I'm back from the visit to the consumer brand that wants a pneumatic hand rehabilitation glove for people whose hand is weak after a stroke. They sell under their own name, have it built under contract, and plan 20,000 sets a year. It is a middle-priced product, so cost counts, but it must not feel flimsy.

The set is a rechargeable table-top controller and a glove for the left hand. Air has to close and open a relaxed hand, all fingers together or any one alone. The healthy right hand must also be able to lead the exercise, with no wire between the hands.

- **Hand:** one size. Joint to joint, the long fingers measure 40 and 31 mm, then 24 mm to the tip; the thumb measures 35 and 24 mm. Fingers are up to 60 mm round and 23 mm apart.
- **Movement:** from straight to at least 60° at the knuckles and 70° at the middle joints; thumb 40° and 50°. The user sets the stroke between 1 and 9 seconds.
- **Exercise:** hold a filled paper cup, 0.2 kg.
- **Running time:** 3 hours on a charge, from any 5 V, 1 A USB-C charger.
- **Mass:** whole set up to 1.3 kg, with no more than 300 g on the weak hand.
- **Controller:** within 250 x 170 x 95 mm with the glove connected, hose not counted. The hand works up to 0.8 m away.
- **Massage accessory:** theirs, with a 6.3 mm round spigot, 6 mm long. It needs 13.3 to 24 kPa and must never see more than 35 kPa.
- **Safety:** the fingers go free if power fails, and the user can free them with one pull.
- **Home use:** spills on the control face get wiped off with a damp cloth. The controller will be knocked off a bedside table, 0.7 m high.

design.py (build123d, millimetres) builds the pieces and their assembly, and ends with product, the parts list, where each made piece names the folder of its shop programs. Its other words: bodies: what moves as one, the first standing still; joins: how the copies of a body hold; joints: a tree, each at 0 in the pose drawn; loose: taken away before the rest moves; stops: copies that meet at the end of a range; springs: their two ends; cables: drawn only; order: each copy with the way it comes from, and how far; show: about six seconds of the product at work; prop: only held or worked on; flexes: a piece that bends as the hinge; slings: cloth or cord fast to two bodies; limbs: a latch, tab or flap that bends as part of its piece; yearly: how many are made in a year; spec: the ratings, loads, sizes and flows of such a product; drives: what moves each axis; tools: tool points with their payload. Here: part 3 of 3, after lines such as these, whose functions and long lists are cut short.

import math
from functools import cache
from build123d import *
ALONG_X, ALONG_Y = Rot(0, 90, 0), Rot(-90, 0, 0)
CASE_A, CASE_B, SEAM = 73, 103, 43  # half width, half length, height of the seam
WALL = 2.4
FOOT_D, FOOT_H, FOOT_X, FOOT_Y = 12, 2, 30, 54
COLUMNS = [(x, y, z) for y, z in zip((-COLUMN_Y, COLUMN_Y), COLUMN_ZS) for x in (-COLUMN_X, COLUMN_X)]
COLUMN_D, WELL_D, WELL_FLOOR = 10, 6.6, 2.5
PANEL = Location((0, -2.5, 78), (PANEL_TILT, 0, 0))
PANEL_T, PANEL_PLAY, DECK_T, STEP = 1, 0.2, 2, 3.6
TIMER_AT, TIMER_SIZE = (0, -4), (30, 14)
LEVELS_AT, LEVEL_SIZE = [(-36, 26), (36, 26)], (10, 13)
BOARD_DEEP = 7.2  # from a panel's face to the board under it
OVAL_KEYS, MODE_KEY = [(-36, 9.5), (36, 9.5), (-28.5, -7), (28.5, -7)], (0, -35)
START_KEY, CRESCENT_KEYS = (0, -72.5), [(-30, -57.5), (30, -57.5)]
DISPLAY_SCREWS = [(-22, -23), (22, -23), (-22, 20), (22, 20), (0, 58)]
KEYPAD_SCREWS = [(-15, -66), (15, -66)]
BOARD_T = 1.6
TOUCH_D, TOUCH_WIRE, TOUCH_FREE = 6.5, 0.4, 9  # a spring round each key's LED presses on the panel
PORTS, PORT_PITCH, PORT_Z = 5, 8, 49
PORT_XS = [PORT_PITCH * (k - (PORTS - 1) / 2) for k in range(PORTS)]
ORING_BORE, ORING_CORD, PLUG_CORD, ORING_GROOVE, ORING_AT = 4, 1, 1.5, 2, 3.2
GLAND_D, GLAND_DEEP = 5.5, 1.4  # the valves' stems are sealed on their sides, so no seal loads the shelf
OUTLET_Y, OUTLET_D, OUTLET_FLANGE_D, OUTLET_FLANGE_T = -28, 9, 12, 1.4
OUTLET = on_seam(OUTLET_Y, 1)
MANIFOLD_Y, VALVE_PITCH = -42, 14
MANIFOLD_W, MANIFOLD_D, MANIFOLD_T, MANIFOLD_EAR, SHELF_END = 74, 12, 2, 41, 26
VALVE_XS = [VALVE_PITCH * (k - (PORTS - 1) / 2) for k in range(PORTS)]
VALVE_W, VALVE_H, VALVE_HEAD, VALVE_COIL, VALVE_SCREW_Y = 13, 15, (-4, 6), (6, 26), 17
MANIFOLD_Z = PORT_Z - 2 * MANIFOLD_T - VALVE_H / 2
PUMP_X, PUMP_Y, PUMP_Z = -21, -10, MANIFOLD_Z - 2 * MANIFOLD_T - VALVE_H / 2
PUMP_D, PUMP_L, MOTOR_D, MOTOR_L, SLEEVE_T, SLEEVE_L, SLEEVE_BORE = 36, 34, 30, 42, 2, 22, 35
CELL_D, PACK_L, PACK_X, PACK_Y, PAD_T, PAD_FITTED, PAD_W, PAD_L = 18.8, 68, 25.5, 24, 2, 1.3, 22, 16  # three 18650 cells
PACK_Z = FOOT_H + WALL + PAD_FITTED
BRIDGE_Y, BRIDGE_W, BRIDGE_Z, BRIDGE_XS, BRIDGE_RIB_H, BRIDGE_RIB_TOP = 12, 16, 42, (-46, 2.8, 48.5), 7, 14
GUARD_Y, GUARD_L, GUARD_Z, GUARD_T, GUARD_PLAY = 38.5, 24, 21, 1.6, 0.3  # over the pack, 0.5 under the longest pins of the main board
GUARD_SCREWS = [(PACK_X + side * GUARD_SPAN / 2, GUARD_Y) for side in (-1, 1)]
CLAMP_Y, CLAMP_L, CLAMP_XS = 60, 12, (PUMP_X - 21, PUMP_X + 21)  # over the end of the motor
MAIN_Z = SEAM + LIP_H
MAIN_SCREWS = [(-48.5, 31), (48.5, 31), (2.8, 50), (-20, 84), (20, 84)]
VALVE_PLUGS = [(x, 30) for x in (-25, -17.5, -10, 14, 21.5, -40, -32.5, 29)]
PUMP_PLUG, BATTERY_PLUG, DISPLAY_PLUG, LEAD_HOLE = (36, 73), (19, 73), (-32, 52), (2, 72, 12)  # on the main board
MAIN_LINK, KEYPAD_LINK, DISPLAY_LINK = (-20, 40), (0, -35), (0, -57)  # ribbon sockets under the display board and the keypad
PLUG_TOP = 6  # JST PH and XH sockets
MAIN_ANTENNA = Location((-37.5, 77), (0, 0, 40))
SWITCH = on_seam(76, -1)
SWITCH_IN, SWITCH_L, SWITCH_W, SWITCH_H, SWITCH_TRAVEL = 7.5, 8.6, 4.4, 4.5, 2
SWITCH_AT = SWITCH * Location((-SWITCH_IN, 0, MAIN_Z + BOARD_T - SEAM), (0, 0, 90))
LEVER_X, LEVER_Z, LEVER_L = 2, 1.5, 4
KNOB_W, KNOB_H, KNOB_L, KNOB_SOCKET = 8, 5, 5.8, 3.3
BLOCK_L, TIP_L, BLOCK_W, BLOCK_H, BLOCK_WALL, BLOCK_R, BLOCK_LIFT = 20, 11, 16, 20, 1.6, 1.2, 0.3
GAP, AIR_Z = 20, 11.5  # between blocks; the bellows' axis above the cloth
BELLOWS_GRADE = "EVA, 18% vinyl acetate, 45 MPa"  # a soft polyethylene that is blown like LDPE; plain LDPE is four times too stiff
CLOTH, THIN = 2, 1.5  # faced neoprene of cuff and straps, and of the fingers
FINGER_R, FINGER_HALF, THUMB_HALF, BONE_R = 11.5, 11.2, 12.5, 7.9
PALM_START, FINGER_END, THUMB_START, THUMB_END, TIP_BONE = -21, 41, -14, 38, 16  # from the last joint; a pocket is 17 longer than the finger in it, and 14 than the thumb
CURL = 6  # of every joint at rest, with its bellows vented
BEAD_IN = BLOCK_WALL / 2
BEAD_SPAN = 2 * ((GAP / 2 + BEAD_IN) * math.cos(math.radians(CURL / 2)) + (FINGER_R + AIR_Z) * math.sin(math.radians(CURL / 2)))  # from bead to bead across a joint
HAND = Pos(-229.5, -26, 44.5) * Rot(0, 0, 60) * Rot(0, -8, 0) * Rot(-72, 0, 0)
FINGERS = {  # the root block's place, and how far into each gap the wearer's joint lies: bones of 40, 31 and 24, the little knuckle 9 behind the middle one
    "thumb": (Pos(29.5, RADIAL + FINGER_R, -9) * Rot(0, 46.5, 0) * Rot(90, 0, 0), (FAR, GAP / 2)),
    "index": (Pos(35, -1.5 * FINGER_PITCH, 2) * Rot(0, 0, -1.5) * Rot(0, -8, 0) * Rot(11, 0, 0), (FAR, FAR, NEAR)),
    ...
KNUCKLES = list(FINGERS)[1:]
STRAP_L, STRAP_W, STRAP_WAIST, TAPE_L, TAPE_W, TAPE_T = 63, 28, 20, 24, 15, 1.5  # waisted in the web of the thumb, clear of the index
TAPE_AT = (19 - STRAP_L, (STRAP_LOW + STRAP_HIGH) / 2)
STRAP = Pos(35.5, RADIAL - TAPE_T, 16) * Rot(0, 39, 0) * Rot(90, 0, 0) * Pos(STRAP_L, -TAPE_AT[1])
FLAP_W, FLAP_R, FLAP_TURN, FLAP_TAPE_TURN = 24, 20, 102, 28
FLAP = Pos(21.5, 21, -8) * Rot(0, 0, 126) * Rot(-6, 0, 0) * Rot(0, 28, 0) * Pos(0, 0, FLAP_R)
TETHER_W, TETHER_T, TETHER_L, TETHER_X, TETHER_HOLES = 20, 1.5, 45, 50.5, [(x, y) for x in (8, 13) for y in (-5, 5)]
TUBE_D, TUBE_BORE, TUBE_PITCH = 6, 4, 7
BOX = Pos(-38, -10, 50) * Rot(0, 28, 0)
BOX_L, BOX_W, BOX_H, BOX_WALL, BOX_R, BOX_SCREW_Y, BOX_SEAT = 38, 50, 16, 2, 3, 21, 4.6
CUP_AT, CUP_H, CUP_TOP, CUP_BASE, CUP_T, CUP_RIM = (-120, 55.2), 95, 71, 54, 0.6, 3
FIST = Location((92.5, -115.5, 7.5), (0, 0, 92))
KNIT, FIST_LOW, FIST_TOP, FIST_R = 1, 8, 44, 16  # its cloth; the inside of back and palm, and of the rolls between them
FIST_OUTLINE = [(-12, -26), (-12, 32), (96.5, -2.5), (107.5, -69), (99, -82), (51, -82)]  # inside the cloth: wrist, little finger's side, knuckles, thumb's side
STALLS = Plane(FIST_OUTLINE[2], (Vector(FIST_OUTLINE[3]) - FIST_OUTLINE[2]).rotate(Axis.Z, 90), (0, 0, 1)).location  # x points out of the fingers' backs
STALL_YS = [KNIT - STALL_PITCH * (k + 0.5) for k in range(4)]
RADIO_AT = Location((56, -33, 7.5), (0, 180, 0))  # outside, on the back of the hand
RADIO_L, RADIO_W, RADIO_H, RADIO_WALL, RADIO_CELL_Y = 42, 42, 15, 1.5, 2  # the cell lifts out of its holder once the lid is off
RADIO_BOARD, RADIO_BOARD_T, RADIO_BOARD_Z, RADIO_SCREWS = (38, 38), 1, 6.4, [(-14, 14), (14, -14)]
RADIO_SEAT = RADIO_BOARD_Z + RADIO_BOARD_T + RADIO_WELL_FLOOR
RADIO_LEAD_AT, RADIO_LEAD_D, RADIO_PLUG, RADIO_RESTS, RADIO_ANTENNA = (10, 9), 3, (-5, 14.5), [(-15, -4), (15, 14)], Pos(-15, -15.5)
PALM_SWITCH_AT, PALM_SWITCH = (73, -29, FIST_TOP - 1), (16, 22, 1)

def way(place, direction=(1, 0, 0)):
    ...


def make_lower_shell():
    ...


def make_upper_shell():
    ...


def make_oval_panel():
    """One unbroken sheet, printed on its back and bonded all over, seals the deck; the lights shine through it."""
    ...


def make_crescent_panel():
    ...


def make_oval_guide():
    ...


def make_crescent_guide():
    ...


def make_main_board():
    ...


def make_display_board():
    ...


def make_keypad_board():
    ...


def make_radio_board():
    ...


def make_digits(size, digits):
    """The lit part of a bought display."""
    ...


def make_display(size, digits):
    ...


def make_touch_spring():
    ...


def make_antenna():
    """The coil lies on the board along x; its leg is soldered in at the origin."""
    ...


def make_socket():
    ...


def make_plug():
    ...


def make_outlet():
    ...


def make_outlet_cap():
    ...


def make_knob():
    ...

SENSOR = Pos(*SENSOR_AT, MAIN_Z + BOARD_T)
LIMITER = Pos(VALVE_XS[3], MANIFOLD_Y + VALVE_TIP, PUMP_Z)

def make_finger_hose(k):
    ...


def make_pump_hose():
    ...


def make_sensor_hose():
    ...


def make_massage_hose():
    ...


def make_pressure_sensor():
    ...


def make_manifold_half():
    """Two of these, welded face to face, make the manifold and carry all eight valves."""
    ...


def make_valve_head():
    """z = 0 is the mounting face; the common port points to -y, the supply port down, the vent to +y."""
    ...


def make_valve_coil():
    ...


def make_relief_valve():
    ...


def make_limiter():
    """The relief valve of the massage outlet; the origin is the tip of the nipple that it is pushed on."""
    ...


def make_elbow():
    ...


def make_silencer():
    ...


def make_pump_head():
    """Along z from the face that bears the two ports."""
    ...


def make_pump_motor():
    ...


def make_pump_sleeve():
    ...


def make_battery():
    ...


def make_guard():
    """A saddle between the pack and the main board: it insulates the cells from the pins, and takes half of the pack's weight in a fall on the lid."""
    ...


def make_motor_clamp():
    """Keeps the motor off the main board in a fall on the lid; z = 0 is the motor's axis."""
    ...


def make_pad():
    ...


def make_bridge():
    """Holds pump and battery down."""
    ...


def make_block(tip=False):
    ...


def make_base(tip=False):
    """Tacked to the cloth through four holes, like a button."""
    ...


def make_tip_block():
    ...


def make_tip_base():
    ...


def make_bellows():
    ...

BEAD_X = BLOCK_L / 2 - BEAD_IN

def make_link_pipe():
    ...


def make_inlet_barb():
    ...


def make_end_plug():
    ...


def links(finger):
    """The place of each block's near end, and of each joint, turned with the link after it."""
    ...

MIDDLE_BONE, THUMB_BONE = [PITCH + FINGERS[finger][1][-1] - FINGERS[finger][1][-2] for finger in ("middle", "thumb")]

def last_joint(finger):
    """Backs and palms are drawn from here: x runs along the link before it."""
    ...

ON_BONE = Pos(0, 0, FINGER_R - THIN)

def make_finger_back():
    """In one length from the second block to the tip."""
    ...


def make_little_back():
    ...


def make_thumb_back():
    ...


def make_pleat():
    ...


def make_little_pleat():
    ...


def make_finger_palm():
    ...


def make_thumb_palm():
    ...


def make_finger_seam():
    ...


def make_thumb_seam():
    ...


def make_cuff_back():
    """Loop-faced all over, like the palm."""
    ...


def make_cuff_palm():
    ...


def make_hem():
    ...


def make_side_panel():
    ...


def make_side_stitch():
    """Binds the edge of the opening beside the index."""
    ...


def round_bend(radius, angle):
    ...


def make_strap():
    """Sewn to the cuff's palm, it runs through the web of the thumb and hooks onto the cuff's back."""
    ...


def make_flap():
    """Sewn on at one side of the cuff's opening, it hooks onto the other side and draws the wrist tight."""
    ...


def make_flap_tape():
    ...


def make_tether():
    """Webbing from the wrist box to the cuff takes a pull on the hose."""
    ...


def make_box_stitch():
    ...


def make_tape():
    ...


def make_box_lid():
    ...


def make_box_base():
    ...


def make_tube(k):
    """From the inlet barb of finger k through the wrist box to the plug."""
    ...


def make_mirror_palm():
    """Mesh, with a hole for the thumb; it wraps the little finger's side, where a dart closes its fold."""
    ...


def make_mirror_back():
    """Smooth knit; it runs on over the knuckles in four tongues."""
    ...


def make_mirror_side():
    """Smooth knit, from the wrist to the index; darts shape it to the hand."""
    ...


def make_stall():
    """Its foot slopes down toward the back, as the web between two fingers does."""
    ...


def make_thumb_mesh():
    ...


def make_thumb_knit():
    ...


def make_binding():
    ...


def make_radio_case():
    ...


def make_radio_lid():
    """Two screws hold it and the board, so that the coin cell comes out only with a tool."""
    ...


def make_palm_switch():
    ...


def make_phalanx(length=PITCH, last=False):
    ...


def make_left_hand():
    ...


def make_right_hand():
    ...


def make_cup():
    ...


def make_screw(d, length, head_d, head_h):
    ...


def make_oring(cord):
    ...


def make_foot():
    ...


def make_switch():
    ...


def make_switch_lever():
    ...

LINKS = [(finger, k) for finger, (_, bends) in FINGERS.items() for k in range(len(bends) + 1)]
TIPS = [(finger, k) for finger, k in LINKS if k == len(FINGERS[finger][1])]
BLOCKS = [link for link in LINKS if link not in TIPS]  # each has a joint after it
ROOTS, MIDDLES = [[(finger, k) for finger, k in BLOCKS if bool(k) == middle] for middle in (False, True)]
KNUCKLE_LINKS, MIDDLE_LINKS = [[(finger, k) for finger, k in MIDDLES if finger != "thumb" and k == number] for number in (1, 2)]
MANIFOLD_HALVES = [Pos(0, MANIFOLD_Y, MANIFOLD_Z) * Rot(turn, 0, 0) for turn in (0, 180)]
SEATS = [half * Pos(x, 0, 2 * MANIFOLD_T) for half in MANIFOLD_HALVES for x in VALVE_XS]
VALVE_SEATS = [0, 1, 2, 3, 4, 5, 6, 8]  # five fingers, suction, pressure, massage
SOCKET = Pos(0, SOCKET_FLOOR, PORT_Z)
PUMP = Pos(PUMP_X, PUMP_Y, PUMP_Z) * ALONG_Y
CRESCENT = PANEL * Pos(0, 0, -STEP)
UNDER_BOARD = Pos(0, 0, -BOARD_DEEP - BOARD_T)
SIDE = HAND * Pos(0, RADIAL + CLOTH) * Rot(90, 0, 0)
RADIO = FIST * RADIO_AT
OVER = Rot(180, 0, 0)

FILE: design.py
def seat(finger, k, lift=0.0):
    """The middle of a block's footprint on the cloth."""
    return HAND * links(finger)[0][k] * Pos((TIP_L if (finger, k) in TIPS else BLOCK_L) / 2, 0, FINGER_R + lift)


def bellows_place(finger, k):
    """From the bead of block k toward that of the next."""
    start = seat(finger, k, AIR_Z) * Pos(BEAD_X, 0)
    end = (start.inverse() * HAND * links(finger)[0][k + 1] * Pos(BEAD_IN, 0, FINGER_R + AIR_Z)).position
    return start * Rot(0, -math.degrees(math.atan2(end.Z, end.X)), 0)


def joint_place(finger, k):
    return HAND * links(finger)[1][k]


def bone_place(finger, k):
    """The joint that link k turns about."""
    return joint_place(finger, k - 1)


if __name__ == "__main__":
    long_screw, screw, small_screw, valve_screw = make_screw(2.9, 13, 5.5, 2.4), make_screw(2.9, 9.5, 5.5, 2.4), make_screw(2.2, 6.5, 4.2, 1.83), make_screw(2.5, 5, 5, 2.1)
    foot, plug_seal, valve_seal, touch_spring, pad, silencer, antenna = make_foot(), make_oring(PLUG_CORD), make_oring(ORING_CORD), make_touch_spring(), make_pad(), make_silencer(), make_antenna()
    manifold_half, valve_head, valve_coil = make_manifold_half(), make_valve_head(), make_valve_coil()
    outer_hose, inner_hose, pump_hose = make_finger_hose(4), make_finger_hose(3), make_pump_hose()
    level_display, level_digit = make_display(LEVEL_SIZE, 1), make_digits(LEVEL_SIZE, 1)
    block, tip_block, base, tip_base = make_block(), make_tip_block(), make_base(), make_tip_base()
    bellows, link_pipe, inlet_barb, end_plug = make_bellows(), make_link_pipe(), make_inlet_barb(), make_end_plug()
    knuckle_pleat, finger_back, finger_palm, finger_seam, stall = make_pleat(), make_finger_back(), make_finger_palm(), make_finger_seam(), make_stall()
    phalanx, middle_phalanx, fingertip = make_phalanx(), make_phalanx(MIDDLE_BONE), make_phalanx(TIP_BONE, True)
    assembly = Compound(children=[
        Location() * make_lower_shell(),  # Lower shell-1
        Location() * make_upper_shell(),  # Upper shell-1
        *[Pos(x, y, FOOT_H) * foot for x in (-FOOT_X, FOOT_X) for y in (-FOOT_Y, FOOT_Y)],  # Foot
        *[Pos(x, y, z - WELL_FLOOR) * OVER * long_screw for x, y, z in COLUMNS],  # Case screw
        PANEL * Pos(0, 0, -PANEL_T) * make_oval_panel(),  # Oval panel-1
        CRESCENT * Pos(0, 0, -PANEL_T) * make_crescent_panel(),  # Crescent panel-1
        PANEL * make_oval_guide(),  # Oval light guide-1
        CRESCENT * make_crescent_guide(),  # Crescent light guide-1
        PANEL * UNDER_BOARD * make_display_board(),  # Display board-1
        CRESCENT * UNDER_BOARD * make_keypad_board(),  # Keypad board-1
        *[face * UNDER_BOARD * Pos(at) * OVER * small_screw for face, screws in ((PANEL, DISPLAY_SCREWS), (CRESCENT, KEYPAD_SCREWS)) for at in screws],  # Panel screw
        *[face * Pos(*at, -BOARD_DEEP) * touch_spring for face, keys in ((PANEL, [*OVAL_KEYS, MODE_KEY]), (CRESCENT, [START_KEY, *CRESCENT_KEYS])) for at in keys],  # Touch spring
        PANEL * Pos(*TIMER_AT, -BOARD_DEEP) * make_display(TIMER_SIZE, 4),  # Timer display-1
        PANEL * Pos(*TIMER_AT, -BOARD_DEEP) * make_digits(TIMER_SIZE, 4),  # Timer digits-1
        *[PANEL * Pos(*at, -BOARD_DEEP) * level_display for at in LEVELS_AT],  # Level display
        *[PANEL * Pos(*at, -BOARD_DEEP) * level_digit for at in LEVELS_AT],  # Level digit
        Pos(0, 0, MAIN_Z) * make_main_board(),  # Main board-1
        *[Pos(x, y, MAIN_Z + BOARD_T) * screw for x, y in MAIN_SCREWS],  # Board screw
        SENSOR * make_pressure_sensor(),  # Pressure sensor-1
        *[place * antenna for place in (Pos(0, 0, MAIN_Z + BOARD_T) * MAIN_ANTENNA, RADIO * Pos(0, 0, RADIO_BOARD_Z + RADIO_BOARD_T) * RADIO_ANTENNA)],  # Antenna
        SWITCH_AT * make_switch(),  # Power switch-1
        SWITCH_AT * make_switch_lever(),  # Switch lever-1
        SWITCH_AT * Pos(-SWITCH_TRAVEL / 2, KNOB_SOCKET - SWITCH_H / 2 - LEVER_L, SWITCH_W / 2) * Rot(90, 0, 0) * make_knob(),  # Switch knob-1
        SOCKET * make_socket(),  # Socket-1
        SOCKET * make_plug(),  # Plug-1
        *[SOCKET * Pos(x, ORING_AT) * ALONG_Y * plug_seal for x in PORT_XS],  # Plug seal
        OUTLET * make_outlet(),  # Massage outlet-1
        OUTLET * Pos(0.2 + OUTLET_FLANGE_T, 0) * ALONG_X * Rot(0, 0, 90) * make_outlet_cap(),  # Outlet cap-1
        *[place * manifold_half for place in MANIFOLD_HALVES],  # Manifold half
        *[Pos(x, MANIFOLD_Y, MANIFOLD_Z + MANIFOLD_T) * long_screw for x in (-MANIFOLD_EAR, MANIFOLD_EAR)],  # Manifold screw
        *[place * Pos(0, 0, ORING_CORD / 2 - GLAND_DEEP) * valve_seal for place in SEATS],  # Valve seal
        *[SEATS[k] * valve_head for k in VALVE_SEATS],  # Valve body
        *[SEATS[k] * valve_coil for k in VALVE_SEATS],  # Valve coil
        *[SEATS[k] * Pos(0, VALVE_SCREW_Y, -MANIFOLD_T) * OVER * valve_screw for k in VALVE_SEATS],  # Valve screw
        *[SEATS[k] * Pos(0, VALVE_COIL[1], VALVE_H / 2) * ALONG_Y * silencer for k in (5, 6)],  # Silencer
        SEATS[7] * make_elbow(),  # Sensor elbow-1
        SEATS[9] * make_relief_valve(),  # Relief valve-1
        LIMITER * make_limiter(),  # Massage relief valve-1
        *[Pos(PORT_XS[k], 0, PORT_Z) * Rot(0, 180 * (k < 2), 0) * outer_hose for k in (0, 4)],  # Outer hose
        *[Pos(PORT_XS[k], 0, PORT_Z) * Rot(0, 180 * (k < 2), 0) * inner_hose for k in (1, 3)],  # Inner hose
        Pos(0, 0, PORT_Z) * make_finger_hose(2),  # Middle hose-1
        *[Pos(x, 0, PUMP_Z) * pump_hose for x in VALVE_XS[:2]],  # Pump hose
        Location() * make_sensor_hose(),  # Sensor hose-1
        Location() * make_massage_hose(),  # Massage hose-1
        PUMP * make_pump_head(),  # Pump head-1
        PUMP * Pos(0, 0, PUMP_L) * make_pump_motor(),  # Pump motor-1
        Pos(PUMP_X, BRIDGE_Y - SLEEVE_L / 2, PUMP_Z) * ALONG_Y * make_pump_sleeve(),  # Pump sleeve-1
        Pos(PACK_X, PACK_Y, PACK_Z) * make_battery(),  # Battery-1
        *[Pos(PACK_X, y, z) * pad for y, z in ((PACK_Y - 20, FOOT_H + WALL), (PACK_Y + 20, FOOT_H + WALL), (BRIDGE_Y, BRIDGE_Z - PAD_T))],  # Battery pad
        Pos(PACK_X, GUARD_Y, GUARD_Z) * make_guard(),  # Battery guard-1
        *[Pos(*at, GUARD_Z + WALL) * screw for at in GUARD_SCREWS],  # Guard screw
        Pos(PUMP_X, CLAMP_Y, PUMP_Z) * make_motor_clamp(),  # Motor clamp-1
        *[Pos(x, CLAMP_Y, PUMP_Z + WALL) * screw for x in CLAMP_XS],  # Clamp screw
        Pos(0, BRIDGE_Y, BRIDGE_Z) * make_bridge(),  # Bridge-1
        *[Pos(x, BRIDGE_Y, BRIDGE_Z + WALL) * screw for x in BRIDGE_XS],  # Bridge screw
        Location() * make_tube(0),  # Thumb tube-1
        Location() * make_tube(1),  # Index tube-1
        Location() * make_tube(2),  # Middle tube-1
        Location() * make_tube(3),  # Ring tube-1
        Location() * make_tube(4),  # Little tube-1
        HAND * BOX * make_box_lid(),  # Wrist box lid-1
        HAND * BOX * OVER * make_box_base(),  # Wrist box base-1
        *[HAND * BOX * Pos(0, y, -BOX_SEAT) * OVER * make_screw(2.2, 9.5, 4.2, 1.83) for y in (-BOX_SCREW_Y, BOX_SCREW_Y)],  # Box screw

        HAND * make_cuff_back(),  # Cuff-1
        HAND * make_cuff_palm(),  # Cuff palm-1
        HAND * make_hem(),  # Cuff binding-1
        HAND * BOX * Pos(TETHER_X, 0, -BOX_H / 2) * OVER * make_tether(),  # Box tether-1
        HAND * FLAP * make_flap(),  # Wrist flap-1
        HAND * FLAP * round_bend(FLAP_R, FLAP_TURN - FLAP_TAPE_TURN) * Pos(0, 0, -TAPE_T) * make_flap_tape(),  # Flap hook tape-1
        HAND * STRAP * make_strap(),  # Hand strap-1
        HAND * STRAP * Pos(*TAPE_AT, -TAPE_T) * make_tape(),  # Hook tape-1
        HAND * STRAP * Pos(*TAPE_AT, CLOTH) * make_box_stitch(),  # Box stitch-1
        SIDE * make_side_panel(),  # Knuckle side-1
        SIDE * make_side_stitch(),  # Edge stitch-1
        *[HAND * FINGERS[finger][0] * knuckle_pleat for finger in KNUCKLES[:3]],  # Knuckle pleat
        HAND * FINGERS["little"][0] * make_little_pleat(),  # Little pleat-1
        *[HAND * last_joint(finger) * finger_back for finger in KNUCKLES[:3]],  # Finger back
        HAND * last_joint("little") * ON_BONE * make_little_back(),  # Little back-1
        HAND * last_joint("thumb") * ON_BONE * make_thumb_back(),  # Thumb back-1
        *[HAND * last_joint(finger) * finger_palm for finger in KNUCKLES],  # Finger palm
        HAND * last_joint("thumb") * make_thumb_palm(),  # Thumb palm-1
        *[HAND * last_joint(finger) * ON_BONE * finger_seam for finger in KNUCKLES],  # Finger seam
        HAND * last_joint("thumb") * ON_BONE * make_thumb_seam(),  # Thumb seam-1
        *[seat(*link) * base for link in BLOCKS],  # Block base
        *[seat(*link) * tip_base for link in TIPS],  # Tip base
        *[seat(*link, BLOCK_LIFT) * block for link in BLOCKS],  # Block
        *[seat(*link, BLOCK_LIFT) * tip_block for link in TIPS],  # Tip block
        *[seat(*link, AIR_Z) * inlet_barb for link in ROOTS],  # Inlet barb
        *[seat(*link, AIR_Z) * link_pipe for link in MIDDLES],  # Link pipe
        *[seat(*link, AIR_Z) * end_plug for link in TIPS],  # End plug
        *[bellows_place(*link) * bellows for link in BLOCKS],  # Bellows
        FIST * make_mirror_back(),  # Mirror back-1
        FIST * make_mirror_palm(),  # Mirror palm-1
        FIST * make_mirror_side(),  # Mirror side-1
        *[FIST * STALLS * Pos(0, y) * stall for y in STALL_YS],  # Mirror finger gusset
        FIST * make_thumb_mesh(),  # Mirror thumb palm-1
        FIST * make_thumb_knit(),  # Mirror thumb back-1
        FIST * make_binding(),  # Binding-1
        FIST * Pos(PALM_SWITCH_AT) * make_palm_switch(),  # Palm switch-1
        RADIO * make_radio_case(),  # Transmitter case-1
        RADIO * Pos(0, 0, RADIO_H - RADIO_WALL) * make_radio_lid(),  # Transmitter lid-1
        RADIO * Pos(0, 0, RADIO_BOARD_Z) * make_radio_board(),  # Transmitter board-1
        *[RADIO * Pos(*at, RADIO_SEAT) * small_screw for at in RADIO_SCREWS],  # Transmitter screw
        HAND * make_left_hand(),  # Left hand-1
        bone_place("thumb", 1) * make_phalanx(THUMB_BONE),  # Thumb-1
        *[bone_place(*link) * phalanx for link in KNUCKLE_LINKS],  # Phalanx
        *[bone_place(*link) * middle_phalanx for link in MIDDLE_LINKS],  # Middle phalanx
        *[bone_place(*link) * fingertip for link in TIPS],  # Fingertip
        FIST * make_right_hand(),  # Right hand-1
        Pos(CUP_AT) * make_cup(),  # Paper cup-1
    ])


def copies(piece, count):
    return [f"{piece}-{k + 1}" for k in range(count)]


def among(link, *kinds):
    """The copy for a link, from pairs of a piece and the links that have it."""
    return next(f"{piece}-{places.index(link) + 1}" for piece, places in kinds if link in places)


block_of = lambda link: among(link, ("Block", BLOCKS), ("Tip block", TIPS))
base_of = lambda link: among(link, ("Block base", BLOCKS), ("Tip base", TIPS))
pipe_of = lambda link: among(link, ("Inlet barb", ROOTS), ("Link pipe", MIDDLES), ("End plug", TIPS))
bellows_of = lambda link: among(link, ("Bellows", BLOCKS))
bone_of = lambda link: among(link, ("Thumb", MIDDLES[:1]), ("Phalanx", KNUCKLE_LINKS), ("Middle phalanx", MIDDLE_LINKS), ("Fingertip", TIPS))
after = lambda link: (link[0], link[1] + 1)
back_of = lambda finger: among(finger, ("Thumb back", ["thumb"]), ("Finger back", KNUCKLES[:3]), ("Little back", KNUCKLES[3:]))
palm_of = lambda finger: among(finger, ("Thumb palm", ["thumb"]), ("Finger palm", KNUCKLES))
seam_of = lambda finger: among(finger, ("Thumb seam", ["thumb"]), ("Finger seam", KNUCKLES))
pleat_of = lambda finger: among(finger, ("Knuckle pleat", KNUCKLES[:3]), ("Little pleat", KNUCKLES[3:]))
cuff_of = lambda finger: "Cuff palm-1" if finger == "thumb" else "Cuff-1"
AXES = {"thumb": [("MCP", 50, 0.05), ("IP", 60, 0.045)], **{finger: [("MCP", 70, 0.05), ("PIP", 90, 0.04), ("DIP", 50, 0.075)] for finger in KNUCKLES[:3]}, "little": [("MCP", 70, 0.045), ("PIP", 80, 0.055)]}  # flexion from the straight finger, and the N m that are left there
ASIDE = {("index", 0): {"after": {"thumb MCP": 30}}}  # the index meets the opposed thumb in a pinch, and passes it once the thumb is curled
joint_of = lambda link: f"{link[0]} {AXES[link[0]][link[1]][0]}"
body_of = lambda link: "frame" if link in ROOTS else joint_of((link[0], link[1] - 1)) if (link[0], link[1] - 1) in LIMBS else f"{link[0]} {link[1]}"
LIMBS = [(finger, k - 1) for finger, k in TIPS]  # the last joint of a finger, where the end of its back bends
HINGES = [link for link in BLOCKS if link not in LIMBS]
flexing = lambda link: cuff_of("thumb") if link == ROOTS[0] else pleat_of(link[0]) if link in ROOTS else back_of(link[0])
cloth_of = lambda link: cuff_of(link[0]) if link in ROOTS else pleat_of(link[0]) if link in KNUCKLE_LINKS[:3] else joint_of((link[0], link[1] - 1)) if (link[0], link[1] - 1) in LIMBS else back_of(link[0])
cloths = lambda link: [piece(link[0]) for piece, places in ((pleat_of, KNUCKLE_LINKS), (back_of, LIMBS), (palm_of, LIMBS), (seam_of, LIMBS)) if link in places]
holder = lambda link: after(link) if link == ROOTS[0] else link  # a bellows is fast to two links, and is listed with this one
carried = lambda link: [block_of(link), base_of(link), pipe_of(link), bone_of(link), *[bellows_of(other) for other in BLOCKS if holder(other) == link]]
axis_of = lambda link: xyz(way(joint_place(*link) if link in (ROOTS[0], *LIMBS) else HAND, Y))
flexed = lambda link, share: share * AXES[link[0]][link[1]][1] - CURL
TUBES = [f"{finger.capitalize()} tube-1" for finger in FINGERS]
FINGER_HOSES = ["Outer hose-1", "Inner hose-1", "Middle hose-1", "Inner hose-2", "Outer hose-2"]
xyz = lambda place: [round(v, 3) for v in getattr(place, "position", place)]
MESH, SMOOTH = "#27282a fabric", "#1c1e24 fabric"
BLACK, WHITE, ORANGE, CLOTH_BLACK, SKIN = "#0b0b0d plastic", "#ececf0 plastic", "#f27d0c fabric", "#161618 fabric", "#d9a088 plastic"


def made(name, material, finish, folder=None, **words):
    return {name: {"folder": folder or name.lower().replace(" ", "_"), "material": material, "finish": finish, **words}}


def bought(names, what, **words):
    return {name: {"bought": what, **words} for name in names.split(", ")}


def put(names, way=None, travel=30, **words):
    names = [names] if isinstance(names, str) else names
    return {"put": names, **({"from": xyz(Vector(way)), "travel": travel} if way is not None else {}), **words}


def group(name, steps, way, travel=60, **words):
    return [{"group": name, "steps": steps}, put("@" + name, way, travel, **words)]


def wires(points, colours=("red", "black"), d=1.2):
    """Leads side by side: each point has its place, its direction and the step from one lead to the next."""
    return [{"d": d, "finish": f"{colour} plastic", "through": [["frame", xyz(Vector(p) + Vector(step) * (k - (len(colours) - 1) / 2)), xyz(Vector(heading).normalized())] for p, heading, step in points]} for k, colour in enumerate(colours)]


def into_plug(at, pitch=2):
    return (*at, MAIN_Z + BOARD_T + PLUG_TOP), -Z, X * pitch


def valve_leads(k):
    x, plug = SEATS[VALVE_SEATS[k]].position.X, VALVE_PLUGS[k]
    if k < PORTS:
        way_there = [((x, MANIFOLD_Y + VALVE_COIL[1], PORT_Z + 5), Y, X * 2)]
    else:
        side, under, out = math.copysign(1, x), PUMP_Z - VALVE_H / 2, 3.5 * (k == 6)
        way_there = [((x, MANIFOLD_Y - 22, under), -Z, X * 2), ((x, MANIFOLD_Y - 14, under - 6 - out / 2), Y, X * 2), ((side * 40, -28 + out, 15 - out / 2), (side, 1, 0.5), X * 2), ((side * (50 + out), -14 + out, 34), (0, 0.2, 1), X * 2)]
    return wires([*way_there, ((plug[0], plug[1] - 12, 59), Y, X * 2), into_plug(plug)])


def through_board(start, heading, step, plug, colours):
    """Leads that rise through the hole in the main board to their plug."""
    x, arch = LEAD_HOLE[0] + math.copysign(2.5, start[0]), 56 + plug[0] / 4
    return wires([(start, heading, step), (((start[0] + x) / 2, 80, 30), (x - start[0], 0, 8), Y * 1.6), ((x, LEAD_HOLE[1], MAIN_Z), Z, Y * 1.6), (((x + plug[0]) / 2, plug[1], arch), X, Y * 1.6), (*into_plug(plug)[:2], Y * 2.5)], colours, 1.4)


def under(face, at, y=0):
    return (face * UNDER_BOARD * Pos(at[0], at[1] + y, -1.5)).position


def switch_leads():
    """Between the mirror glove and the hand, round the little finger's side; in the case a loop of 40 lets the board lift out, and a keyed plug ends them."""
    ahead = (Vector(FIST_OUTLINE[2]) - FIST_OUTLINE[1]).normalized()
    out, reach = Z.cross(ahead), FIST_R - 0.8
    axis = ahead * 88 - out * FIST_R + FIST_OUTLINE[1]
    round_side = [(axis + Z * z + out * reach * math.sin(turn) + Z * reach * math.cos(turn), out * math.cos(turn) - Z * math.sin(turn), ahead) for z, turns in ((FIST_TOP - FIST_R, (0, 30, 60, 90)), (FIST_LOW + FIST_R, (90, 120, 150, 180))) for turn in map(math.radians, turns)]
    case = lambda x, y, z: (RADIO_AT * Pos(x, y, z)).position
    (x, y), (plug_x, plug_y), under_board = RADIO_LEAD_AT, RADIO_PLUG, RADIO_BOARD_Z - 1.5
    inside = [(case(x - 8, y, -1.3), -X, Y), (case(x - 2, y, -1.3), -X, Y), (case(x, y, 1), -Z, Y), (case(x, y - 3, 3), -Y, X), (case(x - 1, -4, 3), -Y, X), (case(x - 8, -8, 3), X, Y), (case(plug_x, -2, 3), Y, -X), (case(plug_x, plug_y - 3, under_board), Y, -X)]
    points = [(Vector(PALM_SWITCH_AT) + (-3, PALM_SWITCH[1] / 2, PALM_SWITCH[2] / 2), Y, X), *round_side, *inside]
    return wires([((FIST * Pos(p)).position, way(FIST, heading), way(FIST, step)) for p, heading, step in points], d=0.6)


def valve_steps(k, up):
    number = VALVE_SEATS.index(k) + 1
    return [put([f"Valve body-{number}", f"Valve coil-{number}"], up), put(f"Valve screw-{number}", -up)]


def last_link(link):
    """A back is one piece, and its end bends with the last joint of its finger."""
    return {"name": joint_of(link), "of": back_of(link[0]), "box": [[0, -20, -20], [50, 20, 20]], "at": xyz(joint_place(*link)), "axis": axis_of(link), "range": [flexed(link, 0), flexed(link, 1)], "with": carried(after(link))}


def pose(share, fingers=FINGERS):
    return {joint_of(link): flexed(link, share) for link in BLOCKS if link[0] in fingers}


X, Y, Z = Vector(1, 0, 0), Vector(0, 1, 0), Vector(0, 0, 1)
PANEL_UP, BOX_UP, STRAP_UP = way(PANEL, Z), way(HAND * BOX, Z), way(HAND * STRAP, Z)
BUS = ("red", "black", "yellow", "white")

product = {
    "name": "Pneumatic hand rehabilitation glove",
    "yearly": 20000,
    "pieces": {
        **made("Lower shell", "ABS", BLACK), **made("Upper shell", "ABS", BLACK),
        **made("Oval panel", "acrylic", "#141218 clear"), **made("Crescent panel", "acrylic", "#141218 clear"),
        **made("Oval light guide", "ABS", "#dfe5f5 plastic"), **made("Crescent light guide", "ABS", "#dfe5f5 plastic"),
        **made("Main board", "FR4", "green plastic"), **made("Display board", "FR4", "white plastic"), **made("Keypad board", "FR4", "white plastic"), **made("Transmitter board", "FR4", "green plastic"),
        **made("Socket", "ABS", "#b4b6c2 plastic"), **made("Plug", "ABS", "#1a1a1c plastic"), **made("Massage outlet", "ABS", BLACK), **made("Outlet cap", "TPE", "black rubber"),
        **made("Switch knob", "ABS", WHITE), **made("Manifold half", "ABS", WHITE), **made("Bridge", "ABS", "#3a3a3e plastic"), **made("Battery guard", "ABS", "#3a3a3e plastic"), **made("Motor clamp", "ABS", "#3a3a3e plastic"),
        **made("Pump sleeve", "rubber EPDM", "black rubber"), **made("Battery pad", "foam", "#303032 foam"),
        **made("Wrist box lid", "ABS", "#1a1a1c plastic"), **made("Wrist box base", "ABS", "#1a1a1c plastic"),
        **made("Block", "ABS", WHITE), **made("Tip block", "ABS", WHITE), **made("Block base", "PA6", WHITE), **made("Tip base", "PA6", WHITE),
        **made("Inlet barb", "acetal (POM)", WHITE), **made("Link pipe", "acetal (POM)", WHITE), **made("End plug", "acetal (POM)", WHITE),
        **made("Bellows", "LDPE", "#1a1a1c plastic", flexible=True, grade=BELLOWS_GRADE),
        **made("Cuff", "fabric", CLOTH_BLACK), **made("Cuff palm", "fabric", CLOTH_BLACK, flexible=True), **made("Cuff binding", "fabric", CLOTH_BLACK), **made("Box tether", "fabric", CLOTH_BLACK),
        **made("Wrist flap", "fabric", CLOTH_BLACK), **made("Hand strap", "fabric", ORANGE), **made("Knuckle side", "fabric", ORANGE),
        **made("Hook tape", "fabric", CLOTH_BLACK, "tape"), **made("Flap hook tape", "fabric", CLOTH_BLACK),
        **{name: words for piece in ("Finger back", "Little back", "Thumb back", "Finger palm", "Thumb palm") for name, words in made(piece, "fabric", ORANGE, flexible=True).items()},
        **made("Knuckle pleat", "fabric", CLOTH_BLACK, flexible=True), **made("Little pleat", "fabric", CLOTH_BLACK, flexible=True),
        **made("Mirror palm", "fabric", MESH), **made("Mirror thumb palm", "fabric", MESH), **made("Mirror finger gusset", "fabric", MESH),
        **made("Mirror back", "fabric", SMOOTH), **made("Mirror side", "fabric", SMOOTH), **made("Mirror thumb back", "fabric", SMOOTH), **made("Binding", "fabric", "#9a9aa2 fabric"),
        **made("Transmitter case", "ABS", BLACK), **made("Transmitter lid", "ABS", BLACK),
        **bought("Foot", "FOOT 12x2"), **bought("Case screw, Manifold screw", "TAPPING 2.9x13"), **bought("Board screw, Bridge screw, Guard screw, Clamp screw", "TAPPING 2.9x9.5"),
        **bought("Panel screw, Transmitter screw", "TAPPING 2.2x6.5"), **bought("Box screw", "TAPPING 2.2x9.5"),
        **bought("Valve screw", "ISO7045 M2.5x5"),  # with a locking patch
        **bought("Plug seal", "ORING 4x1.5"), **bought("Valve seal", "ORING 4x1"),
        **bought("Timer display", "LED display, 4 digits 0.36 inch, white, surface mount", finish="#34323a plastic", material="PC", grams=2.5),
        **bought("Timer digits", "LED display, 4 digits 0.36 inch, white, surface mount", finish="white plastic", material="PC", grams=0.5),
        **bought("Level display", "LED display, 1 digit 0.36 inch, white, surface mount", finish="#423e4c plastic", material="PC", grams=0.8),
        **bought("Level digit", "LED display, 1 digit 0.36 inch, white, surface mount", finish="#55515f plastic", material="PC", grams=0.2),
        **bought("Touch spring", f"touch spring {TOUCH_D} x {TOUCH_FREE} free, wire {TOUCH_WIRE}", finish="steel", material="stainless steel 304", grams=0.1),
        **bought("Antenna", "helical antenna 433 MHz, 4.5 x 22", finish="copper", material="phosphor bronze", grams=0.6),
        **bought("Pressure sensor", "pressure sensor -100 to 100 kPa, 5 V, side port", finish="black plastic", material="PPS-GF40", grams=1.5),
        **bought("Power switch", "slide switch SPDT, 8.6 x 4.4, 2 mm travel, lever 4, right angle", finish="steel", material="steel DC01", grams=0.4),
        **bought("Switch lever", "slide switch SPDT, 8.6 x 4.4, 2 mm travel, lever 4, right angle", finish="black plastic", material="PA6", grams=0.1),
        **bought("Valve body", "miniature solenoid valve, 3-way, 100 kPa, 5 V 1.2 W", finish=WHITE, material="acetal (POM)", grams=2.5),
        **bought("Valve coil", "miniature solenoid valve, 3-way, 100 kPa, 5 V 1.2 W", finish="zinc steel", material="steel DC01", grams=14, threads=[{"male": False, "d": 2.5, "pitch": 0.45, "from": [0, VALVE_SCREW_Y, 0], "to": [0, VALVE_SCREW_Y, 4]}]),
        **bought("Silencer", "porous filter and silencer, push-on 4 mm", finish=WHITE, material="HDPE", grams=0.4),
        **bought("Sensor elbow", "stem elbow 4 mm, with hose nipple", finish=WHITE, material="ABS", grams=0.7),
        **bought("Relief valve", "pressure and vacuum relief valve, +90 and -50 kPa, stem 4 mm", finish="#3565b0 plastic", material="ABS", grams=1.5),
        **bought("Massage relief valve", "angle relief valve 30 kPa, push-on 4 mm, with hose nipple", finish="#3565b0 plastic", material="ABS", grams=1.2),
        **bought("Pump head", "diaphragm pump for pressure and vacuum, three cups, 3.7 V 6 W, 8 L/min, +110 and -60 kPa", finish="#d9d6cc plastic", material="PA6", grams=35),
        **bought("Pump motor", "diaphragm pump for pressure and vacuum, three cups, 3.7 V 6 W, 8 L/min, +110 and -60 kPa", finish="zinc steel", material="steel DC01", grams=105),
        **bought("Battery", "lithium-ion pack 3.7 V 9000 mAh, three 18650 cells, with protection and thermistor", finish="#2a6fc9 plastic", material="PVC", grams=150),
        **bought("Box stitch, Edge stitch, Finger seam, Thumb seam", "polyester sewing thread", finish="#6b3410 fabric", material="fabric", flexible=True),
        **bought("Palm switch", "membrane switch 16 x 22, normally open", finish="#8a8d92 plastic", material="PET", grams=0.5),
        **bought("Outer hose, Inner hose, Middle hose, Pump hose, Sensor hose, Massage hose", "silicone hose 3.5 x 6", finish="#d8dcdc rubber", material="silicone", tube=TUBE_D, flexible=True),
        **bought(", ".join(tube[:-2] for tube in TUBES), "TPU air tube 4 x 6", finish="#141416 plastic", material="TPU", tube=TUBE_D, flexible=True),
        **{name: {"bought": f"wearer's {name.lower()}", "prop": True, "finish": SKIN, "material": "silicone"} for name in ("Left hand", "Right hand", "Thumb", "Phalanx", "Middle phalanx", "Fingertip")},
        **bought("Paper cup", "paper cup, 8 oz", prop=True, finish="#f4f2ee paint", material="card", grams=7),
    },
    "bodies": {
        "frame": ["Lower shell-1"],
        "switch": ["Switch lever-1", "Switch knob-1"],
        "cup": ["Paper cup-1"],
        **{body_of(after(link)): [*carried(after(link)), *cloths(after(link))] for link in HINGES},
    },
    "joins": [
        *[[foot, "Lower shell-1", "glue"] for foot in copies("Foot", 4)],
        *[[piece, "Upper shell-1", "glue"] for piece in ("Oval panel-1", "Crescent panel-1", "Oval light guide-1", "Crescent light guide-1")],
        *[[spring, "Display board-1" if k < 5 else "Keypad board-1", "solder"] for k, spring in enumerate(copies("Touch spring", 8))],
        ["Antenna-1", "Main board-1", "solder"], ["Antenna-2", "Transmitter board-1", "solder"],
        *[[piece, "Display board-1", "solder"] for piece in ("Timer display-1", "Level display-1", "Level display-2")],
        ["Pressure sensor-1", "Main board-1", "solder"], ["Power switch-1", "Main board-1", "solder"], ["Switch knob-1", "Switch lever-1", "press"],
        *[[seal, piece, "press"] for seal in copies("Plug seal", PORTS) for piece in ("Plug-1", "Socket-1")],  # greased, they hold with 18 to 37 N, against 13 N of air
        ["Outlet cap-1", "Massage outlet-1", "press"],
        ["Manifold half-1", "Manifold half-2", "weld"],  # ultrasonic; the ridge that melts away is not drawn
        ["Silencer-1", "Valve coil-6", "press"], ["Silencer-2", "Valve coil-7", "press"], ["Sensor elbow-1", "Manifold half-2", "glue"], ["Relief valve-1", "Manifold half-2", "glue"],
        *[[hose, piece, "press"] for k, hose in enumerate(FINGER_HOSES) for piece in ("Socket-1", f"Valve body-{k + 1}")],
        *[[f"Pump hose-{k + 1}", piece, "press"] for k in range(2) for piece in ("Pump head-1", f"Valve body-{k + 6}")],
        ["Sensor hose-1", "Sensor elbow-1", "press"], ["Sensor hose-1", "Pressure sensor-1", "press"], ["Massage relief valve-1", "Valve body-8", "press"], ["Massage hose-1", "Massage relief valve-1", "press"], ["Massage hose-1", "Massage outlet-1", "press"],
        ["Pump sleeve-1", "Pump head-1", "press"], ["Battery pad-1", "Lower shell-1", "glue"], ["Battery pad-2", "Lower shell-1", "glue"], ["Battery pad-3", "Bridge-1", "glue"],
        *[[tube, piece, "press"] for tube, root in zip(TUBES, ROOTS) for piece in ("Plug-1", pipe_of(root))],
        *[[piece, "Cuff-1", "sew"] for piece in ("Cuff palm-1", "Cuff binding-1", "Box tether-1", "Wrist flap-1", "Knuckle side-1")], ["Hand strap-1", "Cuff palm-1", "sew"],
        *[[piece, "Hand strap-1", "sew"] for piece in ("Hook tape-1", "Box stitch-1")], ["Flap hook tape-1", "Wrist flap-1", "sew"], ["Wrist box base-1", "Box tether-1", "sew"],
        *[[pleat_of(finger), piece, "sew"] for finger in KNUCKLES for piece in ("Cuff-1", back_of(finger))], ["Thumb back-1", "Cuff palm-1", "sew"],
        *[[one(finger), other(finger), "sew"] for finger in FINGERS for one, other in ((palm_of, back_of), (seam_of, back_of), (seam_of, palm_of))],
        *[[piece(link[0]), joint_of(link), "sew"] for link in LIMBS for piece in (palm_of, seam_of)], ["Edge stitch-1", "Knuckle side-1", "sew"],
        *[join for link in LINKS for join in ([base_of(link), cloth_of(link), "sew"], [block_of(link), base_of(link), "snap"])],
        *[[bellows_of(link), pipe_of(holder(link)), "press"] for link in BLOCKS],
        *[[piece, "Mirror back-1", "sew"] for piece in ("Mirror palm-1", "Mirror side-1", "Binding-1", "Transmitter case-1", *copies("Mirror finger gusset", 4))],
        *[[piece, "Mirror palm-1", "sew"] for piece in ("Mirror side-1", "Mirror thumb palm-1", "Mirror thumb back-1", "Palm switch-1", *copies("Mirror finger gusset", 4))],  # the palm switch is sewn in under a patch
        ["Mirror thumb palm-1", "Mirror thumb back-1", "sew"],
    ],
    "joints": [
        *[{"name": joint_of(link), "type": "hinge", "on": body_of(link), "moves": body_of(after(link)), "at": xyz(joint_place(*link)), "axis": axis_of(link), "range": [flexed(link, 0), flexed(link, 1)], "flexes": flexing(link), **ASIDE.get(link, {})} for link in HINGES],
        {"name": "power", "type": "slide", "on": "frame", "moves": "switch", "at": xyz(SWITCH_AT * Pos(0, 0, SWITCH_W / 2)), "axis": xyz(way(SWITCH_AT)), "range": [0, SWITCH_TRAVEL]},
        {"name": "cup", "type": "slide", "on": "frame", "moves": "cup", "at": [*CUP_AT, 0], "axis": [0, 0, 1], "range": [0, 150], "loose": True},
    ],
    "limbs": [last_link(link) for link in LIMBS],
    "slings": [[piece(link[0]), body_of(link), body_of(after(link))] for link in LIMBS for piece in (palm_of, seam_of)],
    "stops": [{"joint": joint_of(link), "at": -CURL, "between": [pipe_of(link), pipe_of(after(link))]} for link in BLOCKS],
    # The folds of a bellows are a spring between two links. Its far neck is stretched over the next pipe's bead and clamped, as its near one is
    "springs": [{"copy": bellows_of(link), "from": [body_of(link), xyz(bellows_place(*link))], "to": [body_of(after(link)), xyz(bellows_place(*link) * Pos(BEAD_SPAN, 0))]} for link in BLOCKS],
    # 80 kPa on 141 mm2 of bellows gives 11.3 N, 23 above the joint. The folds are free, and arch over a bent joint: they leave 0.16 N m at the straight finger,
    # and 0.11, 0.096, 0.083, 0.07 and 0.056 at 50 to 90 degrees. The cloth takes 0.01 to 0.06 of that: a fist wants 35 more of a finger's back, of which
    # pleat and creases give 12, the finger's slip into its pocket 8, and stretch the rest, with 2 to 4 N (thumb: 5). Each joint is rated with what is left
    # at the end of its range, with the whole finger bent: enough for a weak, relaxed hand. Suction of 50 kPa straightens the finger with 7 N and more.
    # The bellows of a finger share one tube and move together; listed one by one
    "drives": [{"joint": joint_of(link), "by": [bellows_of(link), joint_of(link) if link in LIMBS else flexing(link)], "rated": AXES[link[0]][link[1]][2], "peak": 0.15, "speed": AXES[link[0]][link[1]][1]} for link in BLOCKS],
    "tools": [{"on": palm_of(link[0]), "at": xyz(seat(*link, -2 * FINGER_R)), "payload_kg": 0.04} for link in TIPS],
    # Supply: 5 V 1 A through USB-C charges the pack. The pack gives 3.7 V, 2.6 A running and 4.5 A at most, through a 6.3 A fuse and a MOSFET that the slide switch turns on:
    #   3.7 V straight to the pump: 1.6 A running, and 3 A while its MOSFET ramps it up;
    #   5 V from the step-up converter, which can give 2 A from a flat pack: 0.2 A for microcontroller, radio receiver, pressure sensor, buzzer, display board and keypad,
    #   and 0.54 A for six valves at most, each on a MOSFET with a flyback diode. They pull in one at a time with 0.24 A, and are then held at half duty: 0.3 W a coil, 15 K warm.
    # Each valve and the pump have two leads and a keyed plug; the pack has two for each pole and one for its thermistor. Display board and keypad
    # hang on one four-wire bus, with a loop for lifting the lid. The start key pauses, and the switch cuts all drives: without power every valve vents its finger.
    # Two valves join the pump's inlet or outlet to the manifold; with both off, the fingers whose valves are on keep their air.
    # One relief valve keeps the manifold between -50 and +90 kPa, and a second the massage outlet under 30 kPa.
    # The palm switch has two leads and a keyed plug to the transmitter, which runs on its own CR2032.
    "cables": [
        *[lead for k in range(len(VALVE_SEATS)) for lead in valve_leads(k)],
        *through_board((PUMP_X, PUMP_Y + PUMP_L + MOTOR_L + 3, PUMP_Z), Y, X * -20, PUMP_PLUG, ("red", "black")),
        *through_board((PACK_X, PACK_Y + PACK_L / 2, PUMP_Z), Y, X * 2, BATTERY_PLUG, ("red", "black", "red", "black", "white")),
        *wires([(under(PANEL, MAIN_LINK, -3), -Y, X), ((MAIN_LINK[0], 5, 64), -Y, X), ((MAIN_LINK[0] - 10, -8, 63), -X, Z), ((MAIN_LINK[0] - 19, 5, 63.5), Y, Z), ((DISPLAY_PLUG[0] - 1, DISPLAY_PLUG[1] - 12, 63), Y, X * 1.5), into_plug(DISPLAY_PLUG)], BUS, 0.8),
        *wires([(under(PANEL, KEYPAD_LINK, -3), -Y, X), (under(CRESCENT, DISPLAY_LINK, 3), -Y, X)], BUS, 0.8),
        *switch_leads(),
    ],
    "order": [
        put("Lower shell-1"),
        put(copies("Battery pad", 2), Z, 60), put("Battery-1", Z, 60), put("Battery guard-1", Z, 60), put(copies("Guard screw", 2), Z, 60),
        *group("air unit", [
            put("Manifold half-2"), put("Manifold half-1", Z), put(copies("Valve seal", 10)[:5], Z), put(copies("Valve seal", 10)[5:], -Z),
            *[step for k in VALVE_SEATS for step in valve_steps(k, Z if k < PORTS else -Z)],
            put(["Sensor elbow-1", "Relief valve-1"], -Z), put(copies("Silencer", 2), -Y), put("Massage relief valve-1", Y),
            put("Sensor hose-1", Y), put("Massage hose-1", X),  # while the nipples under the shelf lie open; the free ends hang aside
            put(copies("Pump hose", 2), Y), *group("pump", [put(["Pump head-1", "Pump motor-1"]), put("Pump sleeve-1", -Y, 45)], Y, 20),
            put(FINGER_HOSES, -Y, 12), put("Socket-1", -Y, 12),
        ], Z),
        put(copies("Manifold screw", 2), Z), *group("outlet", [put("Massage outlet-1"), put("Outlet cap-1", way(OUTLET))], Z),
        *group("bridge", [put("Bridge-1"), put("Battery pad-3", -Z)], Z), put(copies("Bridge screw", 3), Z),
        put("Motor clamp-1", Z, 60), put(copies("Clamp screw", 2), Z, 60),
        *group("main board", [put("Main board-1"), put(["Power switch-1", "Switch lever-1"], Z), put("Switch knob-1", way(SWITCH)), put(["Pressure sensor-1", "Antenna-1"], Z)], Z),
        put(copies("Board screw", 5), Z),  # the free ends of the two hoses go onto sensor and outlet from above
        *group("lid", [
            put("Upper shell-1"), put(["Oval light guide-1", "Crescent light guide-1"], -PANEL_UP, 60), put(["Oval panel-1", "Crescent panel-1"], PANEL_UP),
            *group("display", [put("Display board-1"), put(["Timer display-1", "Timer digits-1"], PANEL_UP), *[put([f"Level display-{k}", f"Level digit-{k}"], PANEL_UP) for k in (1, 2)], put(copies("Touch spring", 5), PANEL_UP)], -PANEL_UP),
            *group("keypad", [put("Keypad board-1"), put(copies("Touch spring", 8)[5:], PANEL_UP)], -PANEL_UP),
            put(copies("Panel screw", 7), -PANEL_UP),
        ], None, turn={"at": [0, CASE_B, SEAM], "axis": [1, 0, 0], "angle": -6}, path=[[0, 2, 0], [0, 0, 60]]),  # hooked over the USB receptacle, then swung down
        put(copies("Case screw", 4), -Z, 85), put(copies("Foot", 4), -Z),
        *group("plug", [put("Plug-1"), put(copies("Plug seal", PORTS), Y, 10)], -Y),
        *group("hand", [put("Left hand-1"), *[put(bone_of(after(link)), way(joint_place(*link))) for link in BLOCKS]], Z, 150),
        *group("glove", [
            put("Cuff-1"), put("Cuff palm-1", -way(HAND, Z)), put("Cuff binding-1", -way(HAND)), put("Box tether-1", way(HAND, Z)), put("Knuckle side-1", way(HAND)), put("Edge stitch-1", in_place="threaded"),
            *group("flap", [put("Wrist flap-1"), put("Flap hook tape-1", -way(HAND, Y))], None, in_place="wound"),
            *group("strap", [put("Hand strap-1"), put("Hook tape-1", -STRAP_UP, 5), put("Box stitch-1", STRAP_UP)], None, in_place="wound"),
        ], None, in_place="opened"),
        *[put(back_of(finger), way(HAND * last_joint(finger), Z), 15) for finger in list(FINGERS)[:4]],
        *[put(pleat_of(finger), in_place="threaded") for finger in KNUCKLES], put(back_of("little"), way(HAND * last_joint("little"), Z), 15),
        *[step for finger in FINGERS for step in (put(palm_of(finger), in_place="opened"), put(seam_of(finger), in_place="threaded"))],
        *[put(piece, way(seat(*link), Z)) for link in LINKS for piece in (base_of(link), pipe_of(link))],
        *[put(bellows_of(link), in_place="threaded") for link in BLOCKS],
        *[put(block_of(link), way(seat(*link), Z)) for link in LINKS],
        put("Wrist box base-1", BOX_UP),
        *[put(tube, in_place="threaded") for tube in TUBES],  # pushed on at each end
        put("Wrist box lid-1", BOX_UP), put(copies("Box screw", 2), -BOX_UP, 12),
        *group("transmitter", [put("Transmitter case-1"), *group("transmitter board", [put("Transmitter board-1"), put("Antenna-2", -Z)], -Z), put("Transmitter lid-1", -Z), put(copies("Transmitter screw", 2), -Z)], Z),
        put("Right hand-1", Z, 90), put("Palm switch-1", Z, 5),
        *group("mirror glove", [
            put("Mirror back-1"), put("Mirror side-1", -way(FIST, Y)), put("Mirror palm-1", Z), *[put(piece, Z) for piece in copies("Mirror finger gusset", 4)],
            put("Mirror thumb palm-1", Z), put("Mirror thumb back-1", Z), put("Binding-1", -way(FIST)),
        ], None, in_place="opened"),
        put("Paper cup-1", Z, 120),
    ],
    "show": [
        {"move": pose(0), "seconds": 0.8},
        {"move": {"cup": 150}, "seconds": 0.6},
        {"move": {**pose(0.85, ["middle", "ring"]), **pose(0.5, ["index"]), **pose(0.3, ["little"]), **pose(0.1, ["thumb"])}, "seconds": 1.4},
        {"move": pose(0), "seconds": 1.1},
        {"move": pose(0.8, ["thumb"]), "seconds": 0.6},
        {"move": pose(0), "seconds": 0.5},
        {"move": {"cup": 0}, "seconds": 0.6},
        {"move": {joint_of(link): 0 for link in BLOCKS}, "seconds": 0.8},
    ],
    "spec": {
        "grams": 1170,
        "volts": 3.7, "watts": 7, "run_hours": 3,  # the mean over a stroke and its pause, from 33 Wh
        "loads": [{"in": piece, "bar": 0.9} for piece in ("Manifold half-1", "Bellows-1")],  # at the relief valve; the case itself is vented
        "flows": [{"of": "air", "bar": 0.8, "in": [VALVE_XS[k], MANIFOLD_Y, MANIFOLD_Z], "out": xyz(bellows_place(finger, last - 1) * Pos(BEAD_SPAN / 2, 0)), "bore": 1.8} for k, (finger, last) in enumerate(TIPS)],  # from the manifold to the last bellows of each finger
    },
}
